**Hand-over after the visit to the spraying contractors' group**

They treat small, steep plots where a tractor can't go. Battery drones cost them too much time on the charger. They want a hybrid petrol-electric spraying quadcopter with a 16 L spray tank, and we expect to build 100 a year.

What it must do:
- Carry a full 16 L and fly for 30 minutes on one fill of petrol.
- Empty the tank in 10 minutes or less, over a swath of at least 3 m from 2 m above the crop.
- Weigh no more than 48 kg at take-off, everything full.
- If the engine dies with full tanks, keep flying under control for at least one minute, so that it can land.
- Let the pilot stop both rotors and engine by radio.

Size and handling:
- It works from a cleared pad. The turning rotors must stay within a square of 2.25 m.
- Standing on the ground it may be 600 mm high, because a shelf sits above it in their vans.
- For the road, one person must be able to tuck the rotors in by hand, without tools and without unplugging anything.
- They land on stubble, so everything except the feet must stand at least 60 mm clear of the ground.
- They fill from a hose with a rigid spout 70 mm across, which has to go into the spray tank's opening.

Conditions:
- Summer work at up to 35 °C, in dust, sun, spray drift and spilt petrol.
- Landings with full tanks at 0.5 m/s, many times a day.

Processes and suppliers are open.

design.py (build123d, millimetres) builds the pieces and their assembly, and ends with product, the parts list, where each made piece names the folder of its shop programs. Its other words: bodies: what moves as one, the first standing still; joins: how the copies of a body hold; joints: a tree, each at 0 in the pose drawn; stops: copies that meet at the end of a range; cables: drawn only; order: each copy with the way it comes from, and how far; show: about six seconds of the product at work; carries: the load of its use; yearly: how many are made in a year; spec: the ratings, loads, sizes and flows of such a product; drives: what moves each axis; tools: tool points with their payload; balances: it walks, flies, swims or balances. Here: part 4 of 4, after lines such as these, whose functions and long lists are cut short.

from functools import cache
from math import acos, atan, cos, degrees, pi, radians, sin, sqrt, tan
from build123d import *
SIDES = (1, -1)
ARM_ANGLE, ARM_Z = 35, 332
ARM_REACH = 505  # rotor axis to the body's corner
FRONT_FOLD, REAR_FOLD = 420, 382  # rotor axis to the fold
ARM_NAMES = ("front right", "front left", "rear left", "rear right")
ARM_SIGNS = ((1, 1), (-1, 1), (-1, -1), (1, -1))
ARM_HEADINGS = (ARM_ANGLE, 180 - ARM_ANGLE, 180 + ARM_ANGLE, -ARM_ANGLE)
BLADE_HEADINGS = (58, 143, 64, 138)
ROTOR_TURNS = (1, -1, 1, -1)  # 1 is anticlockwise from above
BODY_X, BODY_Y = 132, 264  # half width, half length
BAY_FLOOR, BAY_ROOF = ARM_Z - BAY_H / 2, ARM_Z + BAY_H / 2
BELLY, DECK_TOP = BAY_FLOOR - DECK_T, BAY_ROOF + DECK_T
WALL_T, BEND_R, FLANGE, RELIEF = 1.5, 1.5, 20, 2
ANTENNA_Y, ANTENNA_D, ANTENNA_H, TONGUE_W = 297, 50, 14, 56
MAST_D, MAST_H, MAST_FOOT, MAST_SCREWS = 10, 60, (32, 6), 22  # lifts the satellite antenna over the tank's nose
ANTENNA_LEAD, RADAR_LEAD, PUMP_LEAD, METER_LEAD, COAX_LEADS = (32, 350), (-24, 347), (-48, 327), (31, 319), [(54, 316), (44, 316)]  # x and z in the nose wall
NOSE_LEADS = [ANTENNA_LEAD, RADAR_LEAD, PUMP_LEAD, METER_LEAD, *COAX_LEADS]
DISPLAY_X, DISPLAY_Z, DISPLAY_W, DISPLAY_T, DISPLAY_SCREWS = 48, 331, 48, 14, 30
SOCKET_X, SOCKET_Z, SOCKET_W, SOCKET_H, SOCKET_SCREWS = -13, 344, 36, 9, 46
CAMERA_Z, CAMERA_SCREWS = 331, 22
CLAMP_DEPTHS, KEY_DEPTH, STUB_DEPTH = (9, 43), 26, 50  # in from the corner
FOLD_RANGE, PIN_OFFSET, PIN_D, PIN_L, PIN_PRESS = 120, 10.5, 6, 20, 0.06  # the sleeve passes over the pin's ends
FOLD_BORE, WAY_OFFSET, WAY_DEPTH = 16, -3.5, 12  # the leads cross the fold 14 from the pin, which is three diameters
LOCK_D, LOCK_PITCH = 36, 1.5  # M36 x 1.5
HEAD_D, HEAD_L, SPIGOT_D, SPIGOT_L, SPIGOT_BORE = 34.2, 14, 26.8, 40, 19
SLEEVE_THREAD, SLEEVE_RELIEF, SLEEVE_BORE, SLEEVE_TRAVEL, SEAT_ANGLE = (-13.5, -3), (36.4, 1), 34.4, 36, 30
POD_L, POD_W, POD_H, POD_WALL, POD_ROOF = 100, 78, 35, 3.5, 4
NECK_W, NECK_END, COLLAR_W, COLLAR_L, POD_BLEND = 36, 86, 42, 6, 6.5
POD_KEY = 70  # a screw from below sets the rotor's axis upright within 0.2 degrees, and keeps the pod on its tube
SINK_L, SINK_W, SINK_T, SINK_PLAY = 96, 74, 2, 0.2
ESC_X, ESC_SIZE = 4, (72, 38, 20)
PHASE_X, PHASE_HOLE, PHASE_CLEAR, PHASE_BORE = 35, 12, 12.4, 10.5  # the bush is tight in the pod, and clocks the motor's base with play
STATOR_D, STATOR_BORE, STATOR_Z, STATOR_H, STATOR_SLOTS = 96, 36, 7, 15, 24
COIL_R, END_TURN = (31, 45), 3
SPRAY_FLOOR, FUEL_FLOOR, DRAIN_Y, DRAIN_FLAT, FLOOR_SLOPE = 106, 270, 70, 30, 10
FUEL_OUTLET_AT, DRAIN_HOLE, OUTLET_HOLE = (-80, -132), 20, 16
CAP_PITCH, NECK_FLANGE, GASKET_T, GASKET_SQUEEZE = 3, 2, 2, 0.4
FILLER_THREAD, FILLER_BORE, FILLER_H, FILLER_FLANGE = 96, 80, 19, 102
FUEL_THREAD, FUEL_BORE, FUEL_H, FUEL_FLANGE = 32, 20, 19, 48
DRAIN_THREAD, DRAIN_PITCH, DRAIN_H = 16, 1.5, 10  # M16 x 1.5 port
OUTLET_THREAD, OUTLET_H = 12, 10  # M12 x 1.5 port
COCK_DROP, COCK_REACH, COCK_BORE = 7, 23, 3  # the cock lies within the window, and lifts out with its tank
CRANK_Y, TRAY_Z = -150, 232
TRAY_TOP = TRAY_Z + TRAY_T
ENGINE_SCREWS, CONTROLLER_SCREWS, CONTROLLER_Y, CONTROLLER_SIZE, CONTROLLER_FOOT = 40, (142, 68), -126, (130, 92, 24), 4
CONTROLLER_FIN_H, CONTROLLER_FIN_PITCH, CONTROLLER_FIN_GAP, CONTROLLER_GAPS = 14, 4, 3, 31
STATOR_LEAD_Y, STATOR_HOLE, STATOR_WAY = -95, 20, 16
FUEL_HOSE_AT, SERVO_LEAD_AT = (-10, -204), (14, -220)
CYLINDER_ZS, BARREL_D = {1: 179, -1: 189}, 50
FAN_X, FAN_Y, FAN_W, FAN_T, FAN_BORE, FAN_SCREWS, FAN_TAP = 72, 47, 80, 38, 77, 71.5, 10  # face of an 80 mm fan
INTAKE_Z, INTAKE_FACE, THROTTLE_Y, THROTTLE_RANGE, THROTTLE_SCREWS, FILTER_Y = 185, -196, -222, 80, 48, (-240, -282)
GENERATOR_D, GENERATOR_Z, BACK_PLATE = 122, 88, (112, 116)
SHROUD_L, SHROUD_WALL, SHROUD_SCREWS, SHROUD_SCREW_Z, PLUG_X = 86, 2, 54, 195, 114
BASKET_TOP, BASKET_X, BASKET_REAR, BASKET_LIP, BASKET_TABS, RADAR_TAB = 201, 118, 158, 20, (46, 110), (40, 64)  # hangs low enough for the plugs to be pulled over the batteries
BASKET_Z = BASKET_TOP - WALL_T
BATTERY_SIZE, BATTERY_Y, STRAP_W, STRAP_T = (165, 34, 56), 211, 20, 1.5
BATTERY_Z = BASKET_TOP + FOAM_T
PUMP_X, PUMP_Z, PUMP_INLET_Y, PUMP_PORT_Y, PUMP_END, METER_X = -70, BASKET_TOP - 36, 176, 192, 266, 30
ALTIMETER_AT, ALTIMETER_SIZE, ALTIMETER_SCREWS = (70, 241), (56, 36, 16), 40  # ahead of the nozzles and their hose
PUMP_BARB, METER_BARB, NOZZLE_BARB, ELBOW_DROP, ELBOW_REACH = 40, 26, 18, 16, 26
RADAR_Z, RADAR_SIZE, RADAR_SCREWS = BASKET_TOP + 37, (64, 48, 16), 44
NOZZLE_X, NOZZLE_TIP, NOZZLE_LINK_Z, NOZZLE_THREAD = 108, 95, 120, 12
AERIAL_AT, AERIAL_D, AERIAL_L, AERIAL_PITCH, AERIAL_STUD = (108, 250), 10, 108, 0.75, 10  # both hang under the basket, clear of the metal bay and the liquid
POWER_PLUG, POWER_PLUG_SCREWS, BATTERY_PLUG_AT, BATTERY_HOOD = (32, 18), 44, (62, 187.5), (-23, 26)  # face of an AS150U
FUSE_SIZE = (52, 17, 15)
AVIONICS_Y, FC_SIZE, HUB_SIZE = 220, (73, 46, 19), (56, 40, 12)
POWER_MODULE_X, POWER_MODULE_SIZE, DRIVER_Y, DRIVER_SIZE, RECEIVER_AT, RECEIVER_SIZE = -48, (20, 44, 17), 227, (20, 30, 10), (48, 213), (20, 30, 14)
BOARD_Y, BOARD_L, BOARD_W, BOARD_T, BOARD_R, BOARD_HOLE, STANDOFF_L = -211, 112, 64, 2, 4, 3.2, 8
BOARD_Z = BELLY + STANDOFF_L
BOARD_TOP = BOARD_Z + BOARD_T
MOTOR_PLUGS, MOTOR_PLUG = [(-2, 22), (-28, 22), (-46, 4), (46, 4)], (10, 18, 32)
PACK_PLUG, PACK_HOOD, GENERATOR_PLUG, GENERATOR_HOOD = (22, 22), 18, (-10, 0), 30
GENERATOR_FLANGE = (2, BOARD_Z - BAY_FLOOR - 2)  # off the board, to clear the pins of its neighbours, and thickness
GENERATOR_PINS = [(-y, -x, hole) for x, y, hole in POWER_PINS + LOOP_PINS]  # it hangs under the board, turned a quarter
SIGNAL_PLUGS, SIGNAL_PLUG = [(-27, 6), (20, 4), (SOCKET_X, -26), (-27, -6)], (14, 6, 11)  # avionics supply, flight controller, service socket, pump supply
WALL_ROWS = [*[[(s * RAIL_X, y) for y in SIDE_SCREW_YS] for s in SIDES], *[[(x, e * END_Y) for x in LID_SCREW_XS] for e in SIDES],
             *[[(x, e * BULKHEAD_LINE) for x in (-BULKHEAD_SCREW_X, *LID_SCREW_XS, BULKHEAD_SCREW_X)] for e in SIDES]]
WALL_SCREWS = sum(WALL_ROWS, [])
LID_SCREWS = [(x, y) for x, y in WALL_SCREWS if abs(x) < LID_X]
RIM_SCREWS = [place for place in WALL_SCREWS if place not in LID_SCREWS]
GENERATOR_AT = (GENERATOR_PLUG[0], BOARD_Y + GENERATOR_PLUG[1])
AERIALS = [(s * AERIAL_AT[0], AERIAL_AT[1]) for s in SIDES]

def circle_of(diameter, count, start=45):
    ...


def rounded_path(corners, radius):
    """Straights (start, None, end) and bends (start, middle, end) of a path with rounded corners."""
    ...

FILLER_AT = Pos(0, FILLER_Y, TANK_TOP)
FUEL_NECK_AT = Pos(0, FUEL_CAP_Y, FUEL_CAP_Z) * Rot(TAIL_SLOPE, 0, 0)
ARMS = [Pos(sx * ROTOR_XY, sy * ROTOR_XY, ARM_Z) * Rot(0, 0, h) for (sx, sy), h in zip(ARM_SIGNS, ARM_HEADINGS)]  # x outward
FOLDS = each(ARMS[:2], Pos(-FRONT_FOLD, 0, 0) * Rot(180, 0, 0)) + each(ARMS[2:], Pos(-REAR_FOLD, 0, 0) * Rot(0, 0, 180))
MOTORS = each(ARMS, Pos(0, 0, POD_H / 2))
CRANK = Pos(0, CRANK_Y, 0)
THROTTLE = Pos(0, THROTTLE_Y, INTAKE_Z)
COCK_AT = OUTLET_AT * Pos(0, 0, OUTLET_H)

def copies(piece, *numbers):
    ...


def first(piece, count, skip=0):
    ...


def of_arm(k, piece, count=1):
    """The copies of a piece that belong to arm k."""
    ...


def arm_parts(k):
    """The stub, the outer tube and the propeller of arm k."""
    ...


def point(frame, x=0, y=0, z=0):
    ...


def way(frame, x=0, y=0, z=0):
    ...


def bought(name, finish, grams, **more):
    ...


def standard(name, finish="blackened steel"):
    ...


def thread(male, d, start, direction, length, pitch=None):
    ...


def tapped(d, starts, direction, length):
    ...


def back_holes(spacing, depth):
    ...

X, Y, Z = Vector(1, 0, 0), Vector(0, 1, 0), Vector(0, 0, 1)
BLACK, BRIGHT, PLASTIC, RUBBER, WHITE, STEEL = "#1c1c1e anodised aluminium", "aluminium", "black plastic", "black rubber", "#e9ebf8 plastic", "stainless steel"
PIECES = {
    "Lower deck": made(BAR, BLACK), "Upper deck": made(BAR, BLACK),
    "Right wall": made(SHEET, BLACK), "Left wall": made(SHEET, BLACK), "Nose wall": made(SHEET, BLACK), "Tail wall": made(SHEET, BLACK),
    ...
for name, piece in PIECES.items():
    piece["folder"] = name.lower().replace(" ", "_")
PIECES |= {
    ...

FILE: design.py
    "Battery plug": bought("AS150U anti-spark panel socket and plug with angled hoods, 150 A", "black plastic", 40),
    "Battery fuse": bought("bolt-down fuse 150 A 70 V, slow, in a covered holder", PLASTIC, 40),
    "Motor plug": bought("XT60I board socket and plug with angled hood, 60 A and a signal pin", "yellow plastic", 10),
    "Pack plug": bought("AS150U board socket and plug with angled hood, 150 A", "black plastic", 34),
    "Generator plug": bought("AS150U flanged board socket and plug, 150 A, with two signal contacts", "black plastic", 40, threads=tapped(3, [(s * POWER_PLUG_SCREWS / 2, 0, GENERATOR_FLANGE[0]) for s in SIDES], Z, GENERATOR_FLANGE[1])),
    "Signal plug": bought("JST PH header and plug, 6 ways, keyed, 2 A a pin", "white plastic", 1),
    "Flight controller": bought("flight controller with IMU and barometer, 5 V 4 W", PLASTIC, 87),
    "CAN hub": bought("CAN hub 12 V", PLASTIC, 35), "Power module": bought("power module 14S to 5 V 3 A and 12 V 2 A", PLASTIC, 35),
    "Pump driver": bought("potted pump speed controller 14S 5 A", PLASTIC, 15),
    "Receiver": bought("radio receiver 2.4 GHz with video link and two aerial sockets, 5 V", PLASTIC, 15),
    "Radio aerial": bought("dipole aerial 2.4 GHz with bulkhead stud and coaxial lead", PLASTIC, 12, threads=[thread(True, 6, (0, 0, 0), Z, AERIAL_STUD, AERIAL_PITCH)]),
    "Satellite antenna": bought("satellite receiver with antenna and compass on a 60 mm mast, 5 V", "white plastic", 60, threads=back_holes(MAST_SCREWS, MAST_FOOT[1])),
    "Camera": bought("forward camera 5 V 2 W", PLASTIC, 35, threads=back_holes(CAMERA_SCREWS, 9)),
    "Obstacle radar": bought("obstacle radar 24 GHz, CAN, 12 V 2 W", PLASTIC, 80, threads=back_holes(RADAR_SCREWS, 9)),
    "Height radar": bought("height radar 24 GHz, CAN, 12 V 2 W", PLASTIC, 60, threads=back_holes(ALTIMETER_SCREWS, 9)),
    "Skid pin": bought("spring pin ISO 8752 3 x 14", STEEL, 0.5, material="stainless steel"), "Leg pin": bought("spring pin ISO 8752 3 x 20", STEEL, 0.7, material="stainless steel"),
    "Shaft washer": bought("washer ISO 7093 M5", STEEL, 1.4, material="stainless steel"), "Tank washer": bought("washer ISO 7093 M5", STEEL, 1.4, material="stainless steel"),
    "Fold pin": bought("heavy coiled spring pin ISO 8748 6 x 20", STEEL, 4, material="stainless steel 420"),
    "Aerial nut": standard("ISO4035 M6x0.75", STEEL), "Shroud washer": standard("ISO7089 M4", STEEL), "Standoff": standard("STANDOFF M3x8", STEEL), "Nozzle nut": standard("ISO4035 M12x1.5", STEEL),
    "Wall nut": standard("CLINCH M3", STEEL), "Key nut": standard("CLINCH M4", STEEL), "Tray nut": standard("CLINCH M4", STEEL),
    "Basket nut": standard("CLINCH M5", STEEL), "Plug nut": standard("CLINCH M3", STEEL), "Fan screw": standard("ISO4762 M4x45"),
    "Wall screw": standard("ISO7380 M3x6"), "Lid screw": standard("ISO7380 M3x8"), "Roof screw": standard("ISO7380 M4x10"), "Mast screw": standard("ISO7380 M3x6"),
    "Clamp bolt": standard("ISO4762 M4x30"), "Leg bolt": standard("ISO4762 M4x30"), "Key screw": standard("ISO4762 M4x35"), "Pod key": standard("ISO7380 M4x6"), "Generator screw": standard("ISO7380 M3x6"),
    "Ferrule screw": standard("ISO7380 M3x5"), "Spigot screw": standard("ISO10642 M3x6"), "Pod screw": standard("ISO4762 M3x16"), "Sink screw": standard("ISO7380 M3x8"),
    "Motor screw": standard("ISO4762 M4x10"), "Shaft screw": standard("ISO4762 M5x12"), "Propeller screw": standard("ISO4762 M4x25"), "Tank bolt": standard("ISO4762 M5x70"),
    "Post screw": standard("ISO7380 M6x12"), "Isolator screw": standard("ISO4762 M6x12"), "Clip screw": standard("ISO7380 M4x8", STEEL), "Engine screw": standard("ISO7380 M6x16"),
    "Throttle screw": standard("ISO4762 M5x16", STEEL), "Controller screw": standard("ISO7380 M4x10"), "Shroud screw": standard("ISO4762 M4x10", STEEL), "Muffler bolt": standard("ISO4762 M5x16"),
    "Display screw": standard("ISO7380 M3x6"), "Socket screw": standard("ISO7380 M3x6"), "Board screw": standard("ISO7380 M3x6"), "Camera screw": standard("ISO7380 M3x8"),
    "Plug screw": standard("ISO7380 M3x6"), "Basket bolt": standard("ISO4762 M5x110"), "Pump screw": standard("ISO7380 M4x10"), "Sensor screw": standard("ISO7380 M3x8"), "Radar screw": standard("ISO7380 M3x8"),
}

# ---------------------------------------------------------------- what moves, and what holds together
BODIES = {"frame": [], "crankshaft": ["Generator rotor-1"], "throttle plate": ["Throttle plate-1"],
          "filler cap": ["Filler cap-1", "Filler gasket-1", "Filler vent-1"], "fuel cap": ["Fuel cap-1", "Fuel gasket-1", "Fuel vent-1"]}
WALLS = {"Right wall-1": X, "Left wall-1": -X, "Nose wall-1": Y, "Tail wall-1": -Y, "Bulkhead-1": -Y, "Bulkhead-2": Y}  # the way that its web faces
WALL_NUTS = {wall: [copies("Wall nut", *[WALL_SCREWS.index(place) + 1 + skip for place in row]) for skip in (0, len(WALL_SCREWS))] for wall, row in zip(WALLS, WALL_ROWS)}  # lower and upper
LEGS = ("Right leg-1", "Left leg-1", "Right leg-2", "Left leg-2")
CANS = ("Right muffler can-1", "Left muffler can-1")
PORT_FLANGES = ("Right muffler flange-1", "Left muffler flange-1")
PLUGS = [*first("Motor plug", 4), "Pack plug-1", *first("Signal plug", 4)]
SHROUDS = ("Right shroud-1", "Left shroud-1")
TRAY_GROMMETS = first("Tray grommet", 2) + ["Phase grommet-1"]
NOSE_GROMMETS = first("Nose grommet", len(NOSE_LEADS))
AVIONICS = ["Flight controller-1", "Power module-1", "Receiver-1", "Battery fuse-1"]
# Every screw that goes into metal is set with medium threadlocker, which the joins leave out
JOINS = [
    *[[nut, wall, "press"] for wall, (lower, upper) in WALL_NUTS.items() for nut in lower + upper],
    *[[nut, "Lower deck-1", "press"] for nut in first("Key nut", 4) + first("Standoff", 4) + first("Plug nut", 4)],
    *[[nut, wall, "press"] for i, wall in enumerate(("Bulkhead-1", "Nose wall-1")) for nut in of_arm(i, "Basket nut", 2)],
    *[[nut, "Engine tray-1", "press"] for nut in first("Tray nut", 6)],
    *[[insert, vessel, "press"] for i, vessel in enumerate(("Spray tank-1", "Fuel tank-1")) for insert in of_arm(i, "Tank insert", 4)],
    ["Filler vent-1", "Filler cap-1", "press"], ["Fuel vent-1", "Fuel cap-1", "press"],
    # the necks and outlets are spin-welded
    ["Filler neck-1", "Spray tank-1", "weld"], ["Drain boss-1", "Spray tank-1", "weld"], ["Fuel neck-1", "Fuel tank-1", "weld"], ["Fuel outlet-1", "Fuel tank-1", "weld"],
    # the mufflers are TIG-welded
    *[[part, can, "weld"] for i, can in enumerate(CANS) for piece, count in (("Muffler lid", 2), ("Exhaust pipe", 1), ("Muffler inlet", 1), ("Muffler bolt tube", 1)) for part in of_arm(i, piece, count)],
    *[[f"{piece}-{i + 1}", flange, "weld"] for i, flange in enumerate(PORT_FLANGES) for piece in ("Muffler inlet", "Muffler bolt tube")],
    *[[f"Skid guard-{n}", f"Skid-{n}", "press"] for n in (1, 2)],
    *[[f"Rod clip-{n}", "Cradle rod-1", "clamp"] for n in (1, 2)],
    ["Air filter-1", "Throttle body-1", "clamp"],
    *[[seal, "Engine tray-1", "press"] for seal in TRAY_GROMMETS], *[[seal, "Nose wall-1", "press"] for seal in NOSE_GROMMETS],
    *[[plug, "Distribution board-1", "solder"] for plug in PLUGS + ["Generator plug-1"]],
    *[[unit, "Lower deck-1", "glue"] for unit in AVIONICS], *[[pad, "Upper deck-1", "glue"] for pad in first("Tank pad", 2)],
    ["CAN hub-1", "Flight controller-1", "glue"], ["Pump driver-1", "Power module-1", "glue"], ["Battery pad-1", "Battery basket-1", "glue"],
    *[[loop, held, "tie"] for loop in ("Battery strap-1", "Long strap-1") for held in ("Battery-1", "Battery-2", "Battery basket-1")],
]
JOINTS = [
    {"name": "crank", "type": "hinge", "on": "frame", "moves": "crankshaft", "at": point(CRANK, z=BACK_PLATE[1]), "axis": list(Z)},
    {"name": "throttle", "type": "hinge", "on": "frame", "moves": "throttle plate", "at": point(THROTTLE), "axis": list(Z), "range": [0, THROTTLE_RANGE]},
    *[{"name": cap, "type": "screw", "on": "frame", "moves": cap, "at": point(neck), "axis": way(neck, z=1), "pitch": CAP_PITCH, "range": [0, 6 * 360], "comes_out": True}
      for cap, neck in (("filler cap", FILLER_AT), ("fuel cap", FUEL_NECK_AT))],
]
# At 41 kg a rotor lifts 101 N at 2,300 rpm with 4.6 N m, the four draw 5 kW, and fans, pump and avionics 0.25. Brim full, the first minute of spraying takes 5.5 of the generator's 6 kW peak.
# At 8 N m and 3,000 rpm a rotor lifts 175 N, and the batteries make up the power for some seconds.
DRIVES = [{"joint": "crank", "by": ["Generator stator-1", "Generator rotor-1"], "rated": 8, "peak": 9.1, "speed": 7000 * 6},
          {"joint": "throttle", "by": ["Throttle body-1", "Throttle plate-1"], "rated": 0.3, "peak": 0.9, "speed": 300}]
STOPS = []
UNLOCKED = SLEEVE_TRAVEL / LOCK_PITCH * 360


def blades_at(k, angle):
    """The turn of rotor k that sets its blades at this angle to its arm."""
    return ((ARM_HEADINGS[k] + angle - BLADE_HEADINGS[k] + 90) % 180 - 90) * ROTOR_TURNS[k]


for k, arm in enumerate(ARM_NAMES):
    stub, outer_tube, prop = arm_parts(k)
    fork, tongue, sleeve, fold_pin, pod, sink, esc, base, stator, bell, magnets, shaft, collar = (f"{piece}-{k + 1}" for piece in (
        "Fold fork", "Fold tongue", "Lock sleeve", "Fold pin", "Motor pod", "Heat sink", "Speed controller", "Motor base", "Stator", "Motor bell", "Magnet ring", "Motor shaft", "Skid collar"))
    fork_bush, tongue_bush, oring = (f"{piece}-{k + 1}" for piece in ("Fork bush", "Tongue bush", "Sleeve ring"))
    outer_half = [tongue, tongue_bush, *of_arm(k, "Spigot screw", 4)] if k < 2 else [fork, fork_bush, fold_pin, oring, *of_arm(k, "Ferrule screw", 2)]
    BODIES[f"{arm} arm"] = [outer_tube, *outer_half, pod, sink, esc, base, stator, *of_arm(k, "Winding"), *of_arm(k, "Outer spacer"), *of_arm(k, "Bearing outer ring", 2),
                            *of_arm(k, "Pod screw", 2), *of_arm(k, "Pod key"), *of_arm(k, "Phase bush"), *of_arm(k, "Sink screw", 4), *of_arm(k, "Motor screw", 4)]
    BODIES[f"{arm} rotor"] = [shaft, bell, magnets, prop, *of_arm(k, "Bearing inner ring", 2), *of_arm(k, "Propeller screw", 4),
                              *[f"{piece}-{k + 1}" for piece in ("Inner spacer", "Shaft washer", "Shaft screw", "Motor cover", "Propeller adapter", "Hub plate")]]
    BODIES[f"{arm} sleeve"] = [sleeve]
    skid = f"Skid-{1 if ARM_SIGNS[k][0] > 0 else 2}"
    # the bearings are drawn at their nominal sizes, on seats that are k5 and K7
    JOINS += [[fold_pin, fork, "press"], [fork_bush, fork, "press"], [tongue_bush, tongue, "press"], [f"Phase bush-{k + 1}", pod, "press"],
              [stub, fork if k < 2 else tongue, "glue"], [outer_tube, tongue if k < 2 else fork, "glue"], [pod, outer_tube, "clamp"],
              [esc, sink, "glue"], [stator, base, "glue"], [magnets, bell, "glue"], [shaft, bell, "press"],
              *[[outer, base, "press"] for outer in of_arm(k, "Bearing outer ring", 2)], *[[inner, shaft, "press"] for inner in of_arm(k, "Bearing inner ring", 2)],
              [f"Leg plug-{k + 1}", LEGS[k], "glue"], [f"Arm strap-{k + 1}", LEGS[k], "tie"], [collar, LEGS[k], "glue"], [collar, skid, "glue"], [f"Leg pin-{k + 1}", collar, "press"], [f"Skid pin-{k + 1}", collar, "press"]]
    # An arm folds toward its neighbour, whose blades must be turned and swung out of the way first.
    n, neighbour = (k - 1) % 4, ARM_NAMES[k - 1]
    clear = {f"{arm} lock": UNLOCKED, f"{arm} rotor": blades_at(k, -12), f"{neighbour} lock": UNLOCKED, f"{neighbour} rotor": blades_at(n, 70), f"{neighbour} fold": 45}
    JOINTS += [
        {"name": f"{arm} fold", "type": "hinge", "on": "frame", "moves": f"{arm} arm", "at": point(FOLDS[k], y=PIN_OFFSET), "axis": list(-Z), "range": [0, FOLD_RANGE], "after": clear, "holds_by": [fold_pin, tongue]},
        # after nine turns the sleeve is off its thread and slides the rest of the way
        {"name": f"{arm} lock", "type": "screw", "on": f"{arm} arm" if k < 2 else "frame", "moves": f"{arm} sleeve", "at": point(FOLDS[k]), "axis": way(FOLDS[k], 1), "pitch": LOCK_PITCH,
         "range": [0, UNLOCKED], "comes_out": True, "holds_by": [oring, sleeve]},
        {"name": f"{arm} rotor", "type": "hinge", "on": f"{arm} arm", "moves": f"{arm} rotor", "at": point(MOTORS[k]), "axis": list(Z * ROTOR_TURNS[k])}]
    STOPS += [{"joint": f"{arm} fold", "at": end, "between": [fork, tongue]} for end in (0, FOLD_RANGE)]
    DRIVES.append({"joint": f"{arm} rotor", "by": [stator, magnets], "rated": 5.2, "peak": 8, "speed": 3000 * 6})


# ---------------------------------------------------------------- order of assembly
def put(parts, direction=None, travel=60):
    step = {"put": [parts] if isinstance(parts, str) else parts}
    return step if direction is None else step | {"from": list(direction), "travel": travel}


def put_by(parts, *moves):
    return put(parts) | {"path": [list(move) for move in moves]}


def group(name, *steps):
    return {"group": name, "steps": list(steps)}


def wall_group(wall, *fittings):
    (lower, upper), out = WALL_NUTS[wall], WALLS[wall]
    return group(wall.lower(), put(wall), put_by(lower, Z * 5, out * -40), put_by(upper, Z * -5, out * -40), *fittings)


def arm_steps(k):
    stub, outer_tube, _ = arm_parts(k)
    on, side, up = (Vector(way(FOLDS[k], *axis)) for axis in (X, Y, Z))
    in_fork, on_tongue = (stub, outer_tube) if k < 2 else (outer_tube, stub)
    ferrule, spigot = of_arm(k, "Ferrule screw", 2), of_arm(k, "Spigot screw", 4)
    return [group(f"tongue {k + 1}", put(of_arm(k, "Fold tongue")), put(of_arm(k, "Tongue bush"), -on, 30)),
            group(f"arm {k + 1}", put(of_arm(k, "Fold fork")), put(of_arm(k, "Sleeve ring"), on, 30), put(of_arm(k, "Fork bush"), -on, 50), put(f"@tongue {k + 1}", on, 30), put(of_arm(k, "Fold pin"), up, 40),
                  put(in_fork, -on, 50), put(ferrule[0], side, 20), put(ferrule[1], -side, 20), put(on_tongue, on, 60), put(spigot[:2], side, 20), put(spigot[2:], -side, 20),
                  put(of_arm(k, "Lock sleeve"), on, 450)),
            put(f"@arm {k + 1}", way(ARMS[k], 1), 90), put(of_arm(k, "Key screw"), -Z), put(of_arm(k, "Arm clamp", 2), Z), put(of_arm(k, "Clamp bolt", 4), Z)]


def rotor_steps(k):
    n = k + 1
    upper, lower = ([f"Bearing outer ring-{i}", f"Bearing inner ring-{i}"] for i in (2 * n, 2 * n - 1))
    return [group(f"bell {n}", put(f"Motor bell-{n}"), put(f"Magnet ring-{n}", -Z, 30), put(f"Motor shaft-{n}", Z, 50)),
            group(f"motor {n}", put(f"Motor base-{n}"), put(upper, -Z, 40), put([f"Outer spacer-{n}", f"Inner spacer-{n}"], -Z, 30), put(lower, -Z, 20), put([f"Stator-{n}", f"Winding-{n}"], Z, 40),
                  put(f"@bell {n}", Z, 50), put(f"Shaft washer-{n}", -Z, 20), put(f"Shaft screw-{n}", -Z, 30)),
            group(f"lid {n}", put(f"Heat sink-{n}"), put(f"Speed controller-{n}", Z, 20)),
            group(f"pod {n}", put(f"Motor pod-{n}"), put(f"Phase bush-{n}", -Z), put(f"@motor {n}", Z, 40), put(of_arm(k, "Motor screw", 4), -Z), put(f"@lid {n}", -Z, 40), put(of_arm(k, "Sink screw", 4), -Z, 30)),
            put(f"@pod {n}", way(ARMS[k], 1)), put(f"Pod key-{n}", -Z, 30), put(of_arm(k, "Pod screw", 2), way(ARMS[k], y=1), 50)]


def gear_steps(n, arms):
    """A skid with its two legs; arms: the corners at its front and its rear."""
    steps = [put(f"Skid-{n}")]
    for k in arms:
        out = Y * ARM_SIGNS[k][1]
        steps += [put(f"Skid collar-{k + 1}", out, 50), put(f"Skid pin-{k + 1}", X, 30), put(LEGS[k], out, 50), put(f"Leg pin-{k + 1}", X, 30), put(f"Leg plug-{k + 1}", way(ARMS[k], -1))]
        steps += [put(f"Skid guard-{n}", -Y, 130)] if k == arms[0] else []
    return [group(f"gear {n}", *steps), put(f"@gear {n}", -Z)]


def muffler_steps(i):
    return [group(f"muffler {i + 1}", put(CANS[i]), put(of_arm(i, "Muffler bolt tube"), -Y), put(of_arm(i, "Muffler inlet"), Y, 30), put(PORT_FLANGES[i], Y, 20), put(of_arm(i, "Exhaust pipe"), -Y, 30),
                  put(f"Muffler lid-{2 * i + 1}", -Z, 20), put(f"Muffler lid-{2 * i + 2}", Z, 20)),
            put(of_arm(i, "Exhaust ring"), -Y, 30), put_by(f"@muffler {i + 1}", Y * -5, Z * -20, Y * -200),
            put(f"Muffler bolt-{2 * i + 1}", -Y, 170), put_by(f"Muffler bolt-{2 * i + 2}", Y * -18, X * SIDES[i] * 90)]


def shroud_steps(i):
    out = X * SIDES[i]
    return [put(SHROUDS[i], out, 120), put(of_arm(i, "Shroud washer", 2), out, 30), put(of_arm(i, "Shroud screw", 2), out, 30)]


ORDER = [
    put("Lower deck-1"), put(first("Key nut", 4), Z, 20), put(first("Standoff", 4) + first("Plug nut", 4), -Z, 20), put(first("Battery plug", 2), Z, 40), put(first("Plug screw", 4), Z, 30),
    wall_group("Right wall-1"), wall_group("Left wall-1"),
    wall_group("Nose wall-1", put_by(copies("Basket nut", 3, 4), Z * 5, Y * -40), put(NOSE_GROMMETS, Y, 20), put("Camera-1", Y, 20), put(first("Camera screw", 2), -Y, 40)),
    wall_group("Tail wall-1", put(["Display-1", "Display screen-1"], -Y, 20), put(first("Display screw", 2), Y, 40), put("Service socket-1", Y, 40), put(first("Socket screw", 2), -Y, 20)),
    wall_group("Bulkhead-1", put_by(copies("Basket nut", 1, 2), Z * 5, Y * 40)), wall_group("Bulkhead-2"),
    *[put(f"@{wall.lower()}", Z) for wall in WALLS], put(first("Wall screw", len(WALL_SCREWS)), -Z, 30),
    put(first("Engine post", 4), -Z, 30), put(first("Post screw", 2), Z, 80), put_by("Post screw-3", Z * 18, X * -40, Z * 60), put_by("Post screw-4", Z * 18, X * 40, Z * 60),
    *gear_steps(1, (0, 3)), *gear_steps(2, (1, 2)), put(first("Leg clamp", 8), -Z), put(first("Arm saddle", 8), Z, 70), put(first("Leg bolt", 16), -Z),
    *[step for k in range(4) for step in arm_steps(k)],
    group("board", put("Distribution board-1"), put(PLUGS, Z, 20), put("Generator plug-1", -Z, 20)), put("@board", Z, 90), put(first("Board screw", 4), Z, 70), put(first("Generator screw", 2), -Z, 30),
    put(AVIONICS, Z, 70), put(["CAN hub-1", "Pump driver-1"], Z),
    group("roof", put("Upper deck-1"), put("Satellite antenna-1", Z, 20), put(first("Mast screw", 2), -Z, 20)), put("@roof", Z, 30),
    put(first("Roof screw", 16) + first("Wall screw", len(RIM_SCREWS), len(WALL_SCREWS)), Z, 30), put(first("Hatch lid", 2), Z, 20), put(first("Lid screw", len(LID_SCREWS)), Z, 30),
    put(first("Tank pad", 2), Z, 20), put(first("Tank spacer", 8), Z, 70),
    group("fuel tank", put("Fuel tank-1"), put(first("Tank insert", 4, 4), -Z, 120), put("Fuel neck-1", way(FUEL_NECK_AT, z=1), 30), put("Fuel outlet-1", -Z, 30), put("Fuel cock-1", -Z, 50)),
    group("spray tank", put("Spray tank-1"), put(first("Tank insert", 4), -Z, 300), put("Filler neck-1", Z, 30), put("Drain boss-1", -Z, 30), put("Drain elbow-1", -Z, 30)),
    put("@spray tank", Z, 320), put("@fuel tank", Z, 230), put(first("Tank washer", 8), -Z, 30), put(first("Tank bolt", 8), -Z, 90),
    put(first("Isolator", 4), -Z, 40),
    group("engine", put(["Engine-1", "Generator stator-1", "Generator rotor-1"]), put(first("Cooling fan", 2), Y, 20), put(first("Fan screw", 8), Y),
          put("Intake gasket-1", -Y, 20), put("Heat shield-1", -Y, 20), put("Intake gasket-2", -Y),
          put(["Throttle body-1", "Throttle plate-1"], -Y), put(first("Throttle screw", 2), -Y, 90), put("Air filter-1", -Y, 40)),
    group("generator set", put("Engine tray-1"), put(first("Tray nut", 6), -Z, 30), put(TRAY_GROMMETS, Z, 20), put("Cradle rod-1", Z, 30), put(first("Rod clip", 2), Z, 30), put(first("Clip screw", 2), Z, 30),
          put("@engine", -Z, 40), put(first("Engine screw", 4), Z, 30), put("Generator controller-1", Z, 30), put(first("Controller screw", 4), Z, 40)),
    put_by("@generator set", Z * -30, Y * -300), put(first("Isolator screw", 4), -Z, 150), *muffler_steps(0), *muffler_steps(1), *shroud_steps(0), *shroud_steps(1),
    group("basket", put("Battery basket-1"), put(["Pump-1", "Flow meter-1", "Height radar-1"], -Z, 30), put(first("Pump screw", 4) + first("Sensor screw", 4), Z, 80),
          put("Obstacle radar-1", Y, 20), put(first("Radar screw", 2), -Y, 120), put(["Through nozzle-1", "End nozzle-1", *first("Radio aerial", 2)], -Z, 130),
          put(first("Nozzle nut", 2) + first("Aerial nut", 2), Z, 80), put("Battery pad-1", Z, 80), put(first("Basket post", 4), Z, 80)),
    put_by("@basket", Z * -40, Y * 200), put(first("Basket bolt", 4), -Z, 130),
    put_by("Battery-2", Z * 4, Y * -BATTERY_SIZE[1], X * 400), put_by("Battery-1", Z * 4, X * 400), *[put(loop) | {"in_place": "threaded"} for loop in ("Battery strap-1", "Long strap-1")],
    *[step for k in range(4) for step in rotor_steps(k)],
    put(first("Motor cover", 4), Z, 30), put(first("Propeller adapter", 4), Z, 30), put([arm_parts(k)[2] for k in range(4)], Z, 40), put(first("Hub plate", 4), Z, 20), put(first("Propeller screw", 16), Z, 40),
    group("filler cap", put("Filler cap-1"), put("Filler vent-1", Z, 20), put("Filler gasket-1", -Z, 30)), put("@filler cap", Z, 40),
    group("fuel cap", put("Fuel cap-1"), put("Fuel vent-1", way(FUEL_NECK_AT, z=1), 20), put("Fuel gasket-1", way(FUEL_NECK_AT, z=-1), 30)), put("@fuel cap", way(FUEL_NECK_AT, z=1), 40),
    *[put(loop) | {"in_place": "threaded"} for loop in first("Arm strap", 4)],
]


# ---------------------------------------------------------------- cables and hoses
def course(d, corners, body="frame"):
    """Points and directions along a path whose bends have three diameters' radius."""
    corners, through = [Vector(c) for c in corners], []
    legs = rounded_path(corners, 3.05 * d)
    for (start, _, end), a, b in zip(legs[::2], corners, corners[1:]):
        heading = [round(v, 4) for v in (b - a).normalized()]
        through += [[body, [round(v, 2) for v in p], heading] for p in ([start, end] if (end - start).length > 1 else [start])]
    return through


def cable(d, *corners, finish=RUBBER, body="frame"):
    return {"d": d, "finish": finish, "through": course(d, corners, body)}


# Silicone wire over its insulation: 6 AWG for 102 to 122 A, 8 AWG for the generator's 83 A a phase, 12 AWG for a rotor's 25 to 56 A and its short phases
POWER_CORE, GENERATOR_CORE, MOTOR_CORE, SIGNAL_CORE, RED = 8.5, 6.5, 4.5, 2.5, "red rubber"
RIBBON = [(MOTOR_CORE, 3.6, RED), (SIGNAL_CORE, 0, "white rubber"), (MOTOR_CORE, -3.6, RUBBER)]  # a rotor's cores lie one over the other, so all bend alike at the fold
CHANNEL_X, TAIL_RUN, NOSE_RUN, PACK_ZS, RIBBON_Z, HIGH_Z = 124.5, -185, 171, (317.5, 326.2), 340, 350
SNAKE_FROM, SNAKE_ANGLE, SNAKE_REACH, SNAKE_TURNS = -340, 60, 24, 7  # 60 of slack, of which a full fold takes 29


def motor_leads(k):
    """From the board through stub and fold to the speed controller, whose bullets pass the bushes one by one. They snake in the tube."""
    sx, arm, beside = ARM_SIGNS[k][0], ARMS[k], -WAY_OFFSET
    fold, mouth = -(FRONT_FOLD if k < 2 else REAR_FOLD), Vector(point(arm, -ARM_REACH - STUB_DEPTH, beside))
    x, y, out = MOTOR_PLUGS[k][0] + sx * MOTOR_PLUG[0] / 2, BOARD_Y + MOTOR_PLUGS[k][1], Vector(way(arm, 1))
    if k < 2:
        turn = mouth - out * 32
        inside = [(a, b, RIBBON_Z) for a, b in ((x, TAIL_RUN), (sx * CHANNEL_X, TAIL_RUN), (sx * CHANNEL_X, NOSE_RUN - 2), (turn.X, NOSE_RUN - 2), (turn.X, turn.Y))] + [mouth]
    else:
        inside = [(x, y, ARM_Z), mouth + out * (y - mouth.Y) / out.Y]
    inside, outside = inside + [point(arm, fold - HEAD_L, beside)], [(fold + HEAD_L, beside), (SNAKE_FROM, beside)]
    for across in [*[-SNAKE_REACH * (-1) ** i for i in range(SNAKE_TURNS)], beside]:
        outside.append((outside[-1][0] + abs(across - outside[-1][1]) / tan(radians(SNAKE_ANGLE)), across))
    outside = [point(arm, *place) for place in (*outside, (-NECK_END - 20, beside), (-POD_KEY, 0, -3), (ESC_X - ESC_SIZE[0] / 2, 0, -3))]
    return [{"d": d, "finish": finish, "through": course(MOTOR_CORE, [Vector(p) + Z * rise for p in inside]) + course(MOTOR_CORE, [Vector(p) + Z * rise for p in outside], f"{ARM_NAMES[k]} arm")}
            for d, rise, finish in RIBBON]

def phase_leads(k):
    top = SINK_T + ESC_SIZE[2] - POD_H / 2
    return [cable(MOTOR_CORE, point(ARMS[k], PHASE_X + x, y, top), point(MOTORS[k], PHASE_X + x, y, STATOR_Z - END_TURN), body=f"{ARM_NAMES[k]} arm") for x, y in circle_of(5.4, 3, 180)]


def battery_leads(s, y):
    """A battery's two cores, up to its anti-spark plug."""
    start, end, plug_y = s * BATTERY_SIZE[0] / 2, s * (BATTERY_PLUG_AT[0] + POWER_PLUG[0] / 2), BATTERY_PLUG_AT[1] - 3.5
    return [cable(POWER_CORE, (start, y, low), (s * x, y, low), (s * x, plug_y, high), (end, plug_y, high), finish=finish) for x, low, high, finish in ((110, BATTERY_Z + 18, 287, RED), (119, BATTERY_Z + 9, 296, RUBBER))]


def pack_lead(z, finish, *start):
    """From a battery's socket along the right wall to the board."""
    return cable(POWER_CORE, *[(x, y, z) for x, y in (*start, (CHANNEL_X, start[-1][1]), (CHANNEL_X, TAIL_RUN), (PACK_PLUG[0] + POWER_PLUG[0] / 2, TAIL_RUN))], finish=finish)


def bus_lead(x, pin, finish):
    """Its two bends give as the generator set moves on its isolators."""
    y = GENERATOR_AT[1] + GENERATOR_PINS[pin][1]
    return cable(POWER_CORE, (x, CONTROLLER_REAR, CASE_Z), (x, y, CASE_Z), (GENERATOR_AT[0], y, CASE_Z), (GENERATOR_AT[0], y, BOARD_Z - GENERATOR_HOOD), finish=finish)


def signal_run(i, *corners):
    """From a small plug on the board, up under the roof, and on through these points in plan."""
    x, y = SIGNAL_PLUGS[i][0], BOARD_Y + SIGNAL_PLUGS[i][1]
    return [(x, y, BOARD_TOP + SIGNAL_PLUG[2]), (x, y, HIGH_Z), *[(*corner, HIGH_Z) for corner in corners]]


def through_nose(place, outside, inside):
    """Up in front of the nose wall at y = outside, and through a grommet to y = inside."""
    return [(place[0], outside, place[1] - 22), (place[0], outside, place[1]), (place[0], inside, place[1])]


CONTROLLER_REAR, CONTROLLER_FRONT = (CONTROLLER_Y + s * CONTROLLER_SIZE[1] / 2 for s in (-1, 1))
CASE_Z, CONTROLLER_TOP = TRAY_TOP + (CONTROLLER_FIN_H + CONTROLLER_SIZE[2]) / 2, TRAY_TOP + CONTROLLER_SIZE[2]
FC_FRONT, HUB_FRONT, MODULE_FRONT, RECEIVER_FRONT = *(AVIONICS_Y + size[1] / 2 for size in (FC_SIZE, HUB_SIZE, POWER_MODULE_SIZE)), RECEIVER_AT[1] + RECEIVER_SIZE[1] / 2
FC_TOP, MODULE_TOP, RECEIVER_TOP = (BAY_FLOOR + size[2] for size in (FC_SIZE, POWER_MODULE_SIZE, RECEIVER_SIZE))
HUB_TOP, DRIVER_TOP, AERIAL_TOP, SOCKET_IN = FC_TOP + HUB_SIZE[2], MODULE_TOP + DRIVER_SIZE[2], BASKET_Z + AERIAL_STUD, BATTERY_PLUG_AT[0] - POWER_PLUG[0] / 2
ELBOW_Z, HOSE = SPRAY_FLOOR - DRAIN_H - ELBOW_DROP, "#d8dcd8 plastic"
# Supply rails
#   Bus, 51.8 to 58.5 V, 102 A in hover, 224 A with all rotors at their peak. The generator gives 102 A, 116 at most. Two 7S batteries in series give the other 108 to 122,
#     or the whole hover for two minutes if the engine stops; their fuse of 150 A is the link between them. Both sources have 6 AWG cores and plugs of 150 A.
#   Avionics, bus voltage 0.9 A, fuse F1 of 3 A on the board: power module, which gives the 5 V rail 3 A and the 12 V rail 2 A.
#   Pump, bus voltage 1.2 A, fuse F2 of 3 A on the board, so that a stalled or wet pump leaves the avionics alive: pump driver, set by the flight controller.
#   From the generator controller: bus voltage 2.3 A for the cooling fans, 7.4 V 2 A for the throttle servo, 12 V 2 A for ignition and display.
# Loads
#   Rotor motors, 25 A in hover, 56 A peak: each from the speed controller in its pod; two cores and a signal lead from an XT60I on the board. No brake or encoder.
#   Starter-generator with Hall pickup, spark plugs, throttle servo, cooling fans, display: generator controller.
#   5 V, from the flight controller: satellite receiver with compass, flow meter, radio receiver with its two aerials, and through that the camera.
#   12 V, from the CAN hub: obstacle radar, and through that the height radar.
# Stop: the ignition runs only while the flight controller holds the run loop shut, through the generator plug's signal contacts. The radio disarms the speed controllers
#   and opens that loop; so does a broken wire or a pulled plug, and the display has a stop key. The bus is dead once the engine stands and a battery plug is pulled.
CABLES = [
    *[lead for k in range(4) for lead in motor_leads(k) + phase_leads(k)],
    *battery_leads(1, 188), *battery_leads(-1, 233),
    *[cable(POWER_CORE, (s * SOCKET_IN, BATTERY_PLUG_AT[1], 313), (s * FUSE_SIZE[0] / 2, BATTERY_PLUG_AT[1], 313), finish=RED) for s in SIDES],  # series link
    pack_lead(PACK_ZS[0], RED, (SOCKET_IN + POWER_PLUG[0], -TAIL_RUN)), pack_lead(PACK_ZS[1], RUBBER, (-SOCKET_IN, -TAIL_RUN), (-22, -TAIL_RUN), (14, NOSE_RUN)),
    *[cable(GENERATOR_CORE, (x, STATOR_LEAD_Y + y, BACK_PLATE[1]), (x, STATOR_LEAD_Y + y, TRAY_TOP + CONTROLLER_FOOT)) for x, y in circle_of(7.6, 3, -90)],  # generator phases
    cable(SIGNAL_CORE, (5.4, STATOR_LEAD_Y - 3.1, BACK_PLATE[1]), (5.4, STATOR_LEAD_Y - 3.1, TRAY_TOP + CONTROLLER_FOOT)),  # Hall pickup
    bus_lead(43, 0, RED), bus_lead(55, 1, RUBBER),
    cable(SIGNAL_CORE, (49, CONTROLLER_REAR, CASE_Z), (49, -195, CASE_Z), (33, GENERATOR_AT[1], CASE_Z), (GENERATOR_AT[0], GENERATOR_AT[1], CASE_Z), (*GENERATOR_AT, BOARD_Z - GENERATOR_HOOD)),  # run loop
    *[cable(5, (s * CONTROLLER_SIZE[0] / 2, -108, CASE_Z), (s * PLUG_X, -108, CASE_Z), (s * PLUG_X, CRANK_Y, CASE_Z), (s * PLUG_X, CRANK_Y, z + 8)) for s, z in CYLINDER_ZS.items()],  # spark plugs
    cable(3, (SERVO_LEAD_AT[0], CONTROLLER_REAR, CASE_Z), (SERVO_LEAD_AT[0], -178, CASE_Z), (SERVO_LEAD_AT[0], -190, 243), (*SERVO_LEAD_AT, 243), (*SERVO_LEAD_AT, INTAKE_Z + 41)),  # throttle servo
    *[cable(3, (s * 16, CONTROLLER_FRONT, CASE_Z), (s * 16, -64, CASE_Z), (s * 16, -64, 200), (s * (FAN_X - FAN_W / 2), -72, 200)) for s in SIDES],  # cooling fans
    cable(3, (30, -165, CONTROLLER_TOP), (30, -165, 295), (38, -271, 295), (38, -271, DISPLAY_Z - DISPLAY_W / 2)),  # display
    cable(4, *signal_run(0, (-27, -178), (-121.5, -178), (-121.5, 178), (-49, 178), (-49, 204)), (-49, 204, MODULE_TOP)),  # avionics supply
    cable(4, *signal_run(1, (20, -180), (CHANNEL_X, -180), (CHANNEL_X, 180), (32, 180), (32, 206)), (32, 206, FC_TOP)),  # rotor signals and run loop
    cable(3, *signal_run(3, (-50, -217), (-50, -184), (-126.5, -184), (-126.5, 184), (-55, 184), (-55, 222)), (-55, 222, DRIVER_TOP)),  # pump supply
    cable(3, (SOCKET_X, WALL_T + 10 - BODY_Y, SOCKET_Z), (SOCKET_X, BOARD_Y + SIGNAL_PLUGS[2][1], SOCKET_Z), signal_run(2)[0]),  # service socket
    cable(3, (POWER_MODULE_X, MODULE_FRONT, 313), (POWER_MODULE_X, 254, 313), (-28, 254, 313), (-28, FC_FRONT, 313)),  # 5 V
    cable(3, (-41.5, 205, MODULE_TOP), (-41.5, 205, 332), (-HUB_SIZE[0] / 2, 205, 332)),  # 12 V
    cable(1.5, (POWER_MODULE_X + DRIVER_SIZE[0] / 2, 230, 330.5), (-32, 230, 330.5), (-32, 230, FC_TOP)),  # pump signal
    cable(3, (41.5, RECEIVER_FRONT, 312), (41.5, 254, 312), (22, 254, 312), (22, FC_FRONT, 312)),  # receiver
    cable(3, (-18, HUB_FRONT, 331), (-18, 254, 331), (-18, 254, 312), (-18, FC_FRONT, 312)),  # CAN
    cable(3, (0, BODY_Y, CAMERA_Z), (0, 250, CAMERA_Z), (RECEIVER_AT[0], 250, CAMERA_Z), (*RECEIVER_AT, CAMERA_Z), (*RECEIVER_AT, RECEIVER_TOP)),  # camera
    cable(3, (0, ANTENNA_Y, DECK_TOP), (0, ANTENNA_Y, ANTENNA_LEAD[1]), (ANTENNA_LEAD[0], ANTENNA_Y, ANTENNA_LEAD[1]), (ANTENNA_LEAD[0], 232, ANTENNA_LEAD[1]), (ANTENNA_LEAD[0], 232, FC_TOP)),  # satellite receiver
    cable(SIGNAL_CORE, (*AERIALS[0], AERIAL_TOP), (*AERIALS[0], 240), *through_nose(COAX_LEADS[0], 278, RECEIVER_FRONT)),  # aerials
    cable(SIGNAL_CORE, (*AERIALS[1], AERIAL_TOP), (*AERIALS[1], 240), (-76, 268, 282), (10, 268, 282), *through_nose(COAX_LEADS[1], 278, RECEIVER_FRONT)),
    cable(3, (RADAR_LEAD[0], 275, RADAR_Z + RADAR_SIZE[1] / 2), *through_nose(RADAR_LEAD, 275, 228)[1:], (RADAR_LEAD[0], 228, HUB_TOP)),  # obstacle radar
    cable(3, (ALTIMETER_AT[0], ALTIMETER_AT[1] + ALTIMETER_SIZE[1] / 2, BASKET_TOP - 10), (ALTIMETER_AT[0], 272, BASKET_TOP - 10), (ALTIMETER_AT[0], 272, RADAR_Z), (RADAR_SIZE[0] / 2, 272, RADAR_Z)),  # height radar
    cable(3, (38, PUMP_PORT_Y + 12, PUMP_Z - 7), (38, 286, PUMP_Z - 7), (38, 286, 280), *through_nose(METER_LEAD, 286, FC_FRONT)),  # flow meter
    cable(3.5, (PUMP_X, PUMP_END, PUMP_Z), (PUMP_X, 280, PUMP_Z), (PUMP_X, 280, 288), *through_nose(PUMP_LEAD, 280, DRIVER_Y + DRIVER_SIZE[1] / 2)),  # pump
    cable(7, point(COCK_AT, 0, COCK_REACH, COCK_DROP), *[(x, FUEL_HOSE_AT[1], FUEL_FLOOR - OUTLET_H - COCK_DROP) for x in (FUEL_OUTLET_AT[0], FUEL_HOSE_AT[0])], (*FUEL_HOSE_AT, INTAKE_Z + 27)),  # fuel hose
    cable(12, (0, DRAIN_Y + ELBOW_REACH, ELBOW_Z), (0, 115, ELBOW_Z), (PUMP_X, PUMP_INLET_Y, ELBOW_Z), (PUMP_X, PUMP_INLET_Y, PUMP_Z - PUMP_BARB), finish=HOSE),  # suction hose
    cable(12, (PUMP_X + PUMP_BARB, PUMP_PORT_Y, PUMP_Z), (METER_X - METER_BARB, PUMP_PORT_Y, PUMP_Z), finish=HOSE),  # pressure hoses
    cable(10, (METER_X + METER_BARB, PUMP_PORT_Y, PUMP_Z), (NOZZLE_X - NOZZLE_BARB, PUMP_PORT_Y, PUMP_Z), finish=HOSE),
    cable(8, (NOZZLE_X - NOZZLE_BARB, PUMP_PORT_Y, NOZZLE_LINK_Z), (NOZZLE_BARB - NOZZLE_X, PUMP_PORT_Y, NOZZLE_LINK_Z), finish=HOSE),
]


def all_arms(joint, value):
    return {f"{arm} {joint}": value(k) if callable(value) else value for k, arm in enumerate(ARM_NAMES)}


product = {
    "name": "Hybrid spraying quadcopter, 16 L",
    "yearly": 100,
    "pieces": PIECES, "bodies": BODIES, "joins": JOINS, "joints": JOINTS, "stops": STOPS, "drives": DRIVES, "cables": CABLES, "order": ORDER,
    "balances": True,
    "tools": [{"on": "Spray tank-1", "at": [0, DRAIN_Y, 300], "payload_kg": 16}],
    "carries": [{"on": ["Spray tank-1"], "newtons": 157}, {"on": ["Fuel tank-1"], "newtons": 26}],
    "spec": {"grams": 23000, "volts": 58, "watts": 5300, "run_hours": 0.5,
             "flows": [{"of": "water", "bar": 0.04, "in": point(FILLER_AT, z=FILLER_H / 2), "out": [0, DRAIN_Y + ELBOW_REACH - 2, ELBOW_Z], "bore": 8},
                       {"of": "petrol", "bar": 0.02, "in": point(FUEL_NECK_AT, z=FUEL_H / 2), "out": point(COCK_AT, 0, COCK_REACH - 2, COCK_DROP), "bore": 2.5}],
             "loads": [{"on": f"Motor pod-{k + 1}", "newtons": 200, "way": list(Z), "at": point(MOTORS[k])} for k in (0, 2)]},
    "show": [
        {"move": all_arms("lock", UNLOCKED) | all_arms("rotor", lambda k: blades_at(k, -12)), "seconds": 0.5},
        {"move": all_arms("fold", FOLD_RANGE / 2), "seconds": 0.8},
        {"move": all_arms("fold", 0), "seconds": 0.8},
        {"move": all_arms("lock", 0), "seconds": 0.4},
        {"move": {"crank": 720, "throttle": 60} | all_arms("rotor", 360), "seconds": 1},
        {"move": {"crank": 5760} | all_arms("rotor", 2160), "seconds": 3, "steady": True},
    ],
}
